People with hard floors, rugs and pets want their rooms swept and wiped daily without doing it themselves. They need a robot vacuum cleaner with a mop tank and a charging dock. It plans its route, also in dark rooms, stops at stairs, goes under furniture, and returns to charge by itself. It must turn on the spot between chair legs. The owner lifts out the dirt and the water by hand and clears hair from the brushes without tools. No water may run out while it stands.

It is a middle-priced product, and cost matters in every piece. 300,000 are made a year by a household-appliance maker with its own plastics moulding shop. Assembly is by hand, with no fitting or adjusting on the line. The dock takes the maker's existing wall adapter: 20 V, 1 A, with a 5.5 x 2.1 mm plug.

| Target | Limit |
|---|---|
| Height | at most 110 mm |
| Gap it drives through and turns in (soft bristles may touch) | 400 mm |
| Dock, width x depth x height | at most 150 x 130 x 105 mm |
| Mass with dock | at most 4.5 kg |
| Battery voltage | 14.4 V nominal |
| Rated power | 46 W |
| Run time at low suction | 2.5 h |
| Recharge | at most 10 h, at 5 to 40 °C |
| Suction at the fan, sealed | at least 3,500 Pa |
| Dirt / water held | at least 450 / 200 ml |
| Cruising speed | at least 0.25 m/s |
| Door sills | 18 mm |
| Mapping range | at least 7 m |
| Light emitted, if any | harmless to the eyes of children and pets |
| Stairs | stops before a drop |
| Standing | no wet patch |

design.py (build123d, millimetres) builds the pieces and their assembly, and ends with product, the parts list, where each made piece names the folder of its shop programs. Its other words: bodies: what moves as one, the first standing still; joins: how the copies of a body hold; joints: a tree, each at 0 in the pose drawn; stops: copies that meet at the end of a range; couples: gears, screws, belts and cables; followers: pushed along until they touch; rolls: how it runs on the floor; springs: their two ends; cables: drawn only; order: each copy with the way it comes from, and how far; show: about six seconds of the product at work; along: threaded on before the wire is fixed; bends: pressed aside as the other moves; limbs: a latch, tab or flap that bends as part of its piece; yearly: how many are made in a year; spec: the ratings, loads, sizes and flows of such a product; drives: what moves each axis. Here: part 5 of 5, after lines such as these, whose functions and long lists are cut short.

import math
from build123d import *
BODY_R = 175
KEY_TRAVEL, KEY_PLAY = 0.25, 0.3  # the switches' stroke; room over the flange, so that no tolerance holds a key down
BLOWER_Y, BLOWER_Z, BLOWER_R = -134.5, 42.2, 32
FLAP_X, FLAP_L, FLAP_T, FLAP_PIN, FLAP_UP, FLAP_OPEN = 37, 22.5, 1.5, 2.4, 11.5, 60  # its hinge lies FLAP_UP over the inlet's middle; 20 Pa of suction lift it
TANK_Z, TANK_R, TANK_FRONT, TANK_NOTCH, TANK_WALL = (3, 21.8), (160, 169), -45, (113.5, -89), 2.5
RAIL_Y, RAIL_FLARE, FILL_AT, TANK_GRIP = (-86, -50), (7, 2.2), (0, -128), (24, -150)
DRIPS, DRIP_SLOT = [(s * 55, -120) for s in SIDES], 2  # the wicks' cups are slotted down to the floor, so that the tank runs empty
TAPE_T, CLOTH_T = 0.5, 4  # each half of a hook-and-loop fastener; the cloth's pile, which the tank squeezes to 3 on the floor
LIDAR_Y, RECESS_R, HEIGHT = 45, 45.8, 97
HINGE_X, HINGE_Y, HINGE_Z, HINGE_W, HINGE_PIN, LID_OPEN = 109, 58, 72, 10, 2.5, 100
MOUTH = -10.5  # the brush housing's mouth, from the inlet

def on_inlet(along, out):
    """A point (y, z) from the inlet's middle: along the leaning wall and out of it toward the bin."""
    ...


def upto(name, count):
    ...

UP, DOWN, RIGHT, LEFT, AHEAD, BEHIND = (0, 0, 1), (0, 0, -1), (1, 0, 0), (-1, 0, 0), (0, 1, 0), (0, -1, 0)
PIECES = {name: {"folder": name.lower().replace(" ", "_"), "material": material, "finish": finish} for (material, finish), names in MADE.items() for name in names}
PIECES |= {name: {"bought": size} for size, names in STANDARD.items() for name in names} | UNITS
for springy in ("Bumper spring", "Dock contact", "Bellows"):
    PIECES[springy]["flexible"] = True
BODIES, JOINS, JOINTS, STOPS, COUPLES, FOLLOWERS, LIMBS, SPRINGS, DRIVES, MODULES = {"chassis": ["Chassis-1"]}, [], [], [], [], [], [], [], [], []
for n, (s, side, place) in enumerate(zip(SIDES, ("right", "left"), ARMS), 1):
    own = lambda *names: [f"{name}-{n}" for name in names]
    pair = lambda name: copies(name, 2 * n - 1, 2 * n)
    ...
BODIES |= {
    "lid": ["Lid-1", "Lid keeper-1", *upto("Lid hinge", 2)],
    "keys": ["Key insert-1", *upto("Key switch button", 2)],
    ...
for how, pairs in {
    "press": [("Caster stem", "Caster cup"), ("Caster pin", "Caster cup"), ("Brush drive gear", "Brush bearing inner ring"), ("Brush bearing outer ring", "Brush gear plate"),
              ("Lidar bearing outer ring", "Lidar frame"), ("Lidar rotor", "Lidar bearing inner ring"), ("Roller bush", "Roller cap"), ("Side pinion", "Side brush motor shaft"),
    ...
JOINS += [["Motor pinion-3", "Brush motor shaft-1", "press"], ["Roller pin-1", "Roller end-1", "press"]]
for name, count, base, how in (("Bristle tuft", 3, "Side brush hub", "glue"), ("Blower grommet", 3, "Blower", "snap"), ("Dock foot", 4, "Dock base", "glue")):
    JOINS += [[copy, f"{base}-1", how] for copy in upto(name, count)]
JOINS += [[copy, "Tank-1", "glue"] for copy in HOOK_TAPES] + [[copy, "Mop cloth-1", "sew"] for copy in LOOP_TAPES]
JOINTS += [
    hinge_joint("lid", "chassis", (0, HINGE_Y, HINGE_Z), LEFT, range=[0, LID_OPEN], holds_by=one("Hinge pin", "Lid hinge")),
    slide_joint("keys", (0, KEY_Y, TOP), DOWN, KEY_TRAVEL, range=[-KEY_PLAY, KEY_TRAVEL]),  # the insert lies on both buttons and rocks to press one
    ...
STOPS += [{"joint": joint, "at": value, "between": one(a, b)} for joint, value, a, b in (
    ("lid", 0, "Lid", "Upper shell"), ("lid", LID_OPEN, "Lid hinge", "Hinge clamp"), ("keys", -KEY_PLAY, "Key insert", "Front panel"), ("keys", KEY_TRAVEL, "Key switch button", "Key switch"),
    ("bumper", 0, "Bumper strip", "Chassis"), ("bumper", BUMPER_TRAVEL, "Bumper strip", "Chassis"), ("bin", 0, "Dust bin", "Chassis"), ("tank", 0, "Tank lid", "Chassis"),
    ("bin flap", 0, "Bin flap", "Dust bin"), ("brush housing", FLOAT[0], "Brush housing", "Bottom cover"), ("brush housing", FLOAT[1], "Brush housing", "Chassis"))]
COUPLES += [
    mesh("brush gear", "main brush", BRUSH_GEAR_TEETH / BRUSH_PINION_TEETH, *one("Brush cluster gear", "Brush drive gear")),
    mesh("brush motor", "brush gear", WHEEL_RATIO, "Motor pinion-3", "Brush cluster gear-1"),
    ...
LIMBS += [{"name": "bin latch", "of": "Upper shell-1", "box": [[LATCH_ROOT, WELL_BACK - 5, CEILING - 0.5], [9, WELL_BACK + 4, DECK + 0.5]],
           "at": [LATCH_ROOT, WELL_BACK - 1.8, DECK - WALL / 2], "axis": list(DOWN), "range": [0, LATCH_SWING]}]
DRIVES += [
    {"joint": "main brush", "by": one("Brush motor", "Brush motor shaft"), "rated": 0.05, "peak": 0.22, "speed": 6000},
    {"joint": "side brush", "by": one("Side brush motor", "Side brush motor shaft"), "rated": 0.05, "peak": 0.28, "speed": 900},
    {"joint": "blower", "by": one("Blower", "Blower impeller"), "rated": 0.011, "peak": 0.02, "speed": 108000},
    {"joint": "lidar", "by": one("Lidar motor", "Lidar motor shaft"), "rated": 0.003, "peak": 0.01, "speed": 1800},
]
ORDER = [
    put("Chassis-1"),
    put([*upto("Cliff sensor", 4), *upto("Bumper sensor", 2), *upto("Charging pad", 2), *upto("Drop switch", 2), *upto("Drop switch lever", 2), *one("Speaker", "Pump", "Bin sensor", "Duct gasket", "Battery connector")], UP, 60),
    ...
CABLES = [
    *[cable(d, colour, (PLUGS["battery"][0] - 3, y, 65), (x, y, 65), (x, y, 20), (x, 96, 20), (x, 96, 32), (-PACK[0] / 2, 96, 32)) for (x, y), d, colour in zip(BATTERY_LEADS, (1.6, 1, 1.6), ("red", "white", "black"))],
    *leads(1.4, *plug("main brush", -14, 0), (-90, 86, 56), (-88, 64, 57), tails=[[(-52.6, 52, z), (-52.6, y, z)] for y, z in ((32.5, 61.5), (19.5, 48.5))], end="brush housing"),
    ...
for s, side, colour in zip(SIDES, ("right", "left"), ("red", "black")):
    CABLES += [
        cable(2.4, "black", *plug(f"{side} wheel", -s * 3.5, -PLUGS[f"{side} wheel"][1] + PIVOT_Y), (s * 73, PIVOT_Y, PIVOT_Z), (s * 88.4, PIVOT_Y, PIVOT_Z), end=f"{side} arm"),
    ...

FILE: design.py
product = {
    "name": "Robot vacuum cleaner with mop tank and charging dock", "yearly": 300000,
    "pieces": PIECES, "bodies": BODIES, "joins": JOINS, "joints": JOINTS, "stops": STOPS, "couples": COUPLES, "followers": FOLLOWERS, "limbs": LIMBS, "springs": SPRINGS, "drives": DRIVES,
    "bends": [["Bumper spring-1", "Bumper-1"], ["Port seal-1", "Tank lid-1"], *zip(upto("Dock contact", 2), upto("Charging pad", 2)), *([tuft, "Dock base-1"] for tuft in upto("Bristle tuft", 3)),
              ["Bellows-1", "Brush housing-1"]],  # the housing takes the bellows' glued cuff with it
    "rolls": {"along": list(AHEAD), "wheels": [["right wheel", "Tyre-1"], ["left wheel", "Tyre-2"], ["caster roller", "Caster roller-1"]]},
    "cables": CABLES,
    "order": ORDER,
    "show": [{"move": {"lid": LID_OPEN}, "seconds": 0.9}, {"move": {"lid": 0}, "seconds": 0.7}, {"move": {"keys": KEY_TRAVEL}, "seconds": 0.1}, {"move": {"keys": 0}, "seconds": 0.1},
             {"move": {"roll": -400, "dock": 400, "lidar": 720, "main brush": -1440, "side brush": 720, "blower": -3600, "bin flap": FLAP_OPEN}, "seconds": 2.2, "steady": True},
             {"move": {"roll": 0, "dock": 0, "lidar": 1440, "main brush": -2880, "side brush": 1440, "blower": -7200, "bin flap": 0}, "seconds": 2.2, "steady": True}],
    "spec": {"size": [2 * BODY_R, None, HEIGHT], "grams": 3900, "volts": 14.4, "watts": 46, "run_hours": 2.5,  # 3.7 kg of robot, and an estimate of 0.2 for the dock
             "flows": [{"of": "air", "in": [0, *on_inlet(0, MOUTH - 4)], "out": [21, BLOWER_Y - 30, BLOWER_Z + 10], "open": {"bin flap": FLAP_OPEN}},
                       {"of": "water", "in": [*FILL_AT, TANK_Z[0] + 8], "out": [*DRIPS[0], CLOTH_T + 0.5]}]},
}
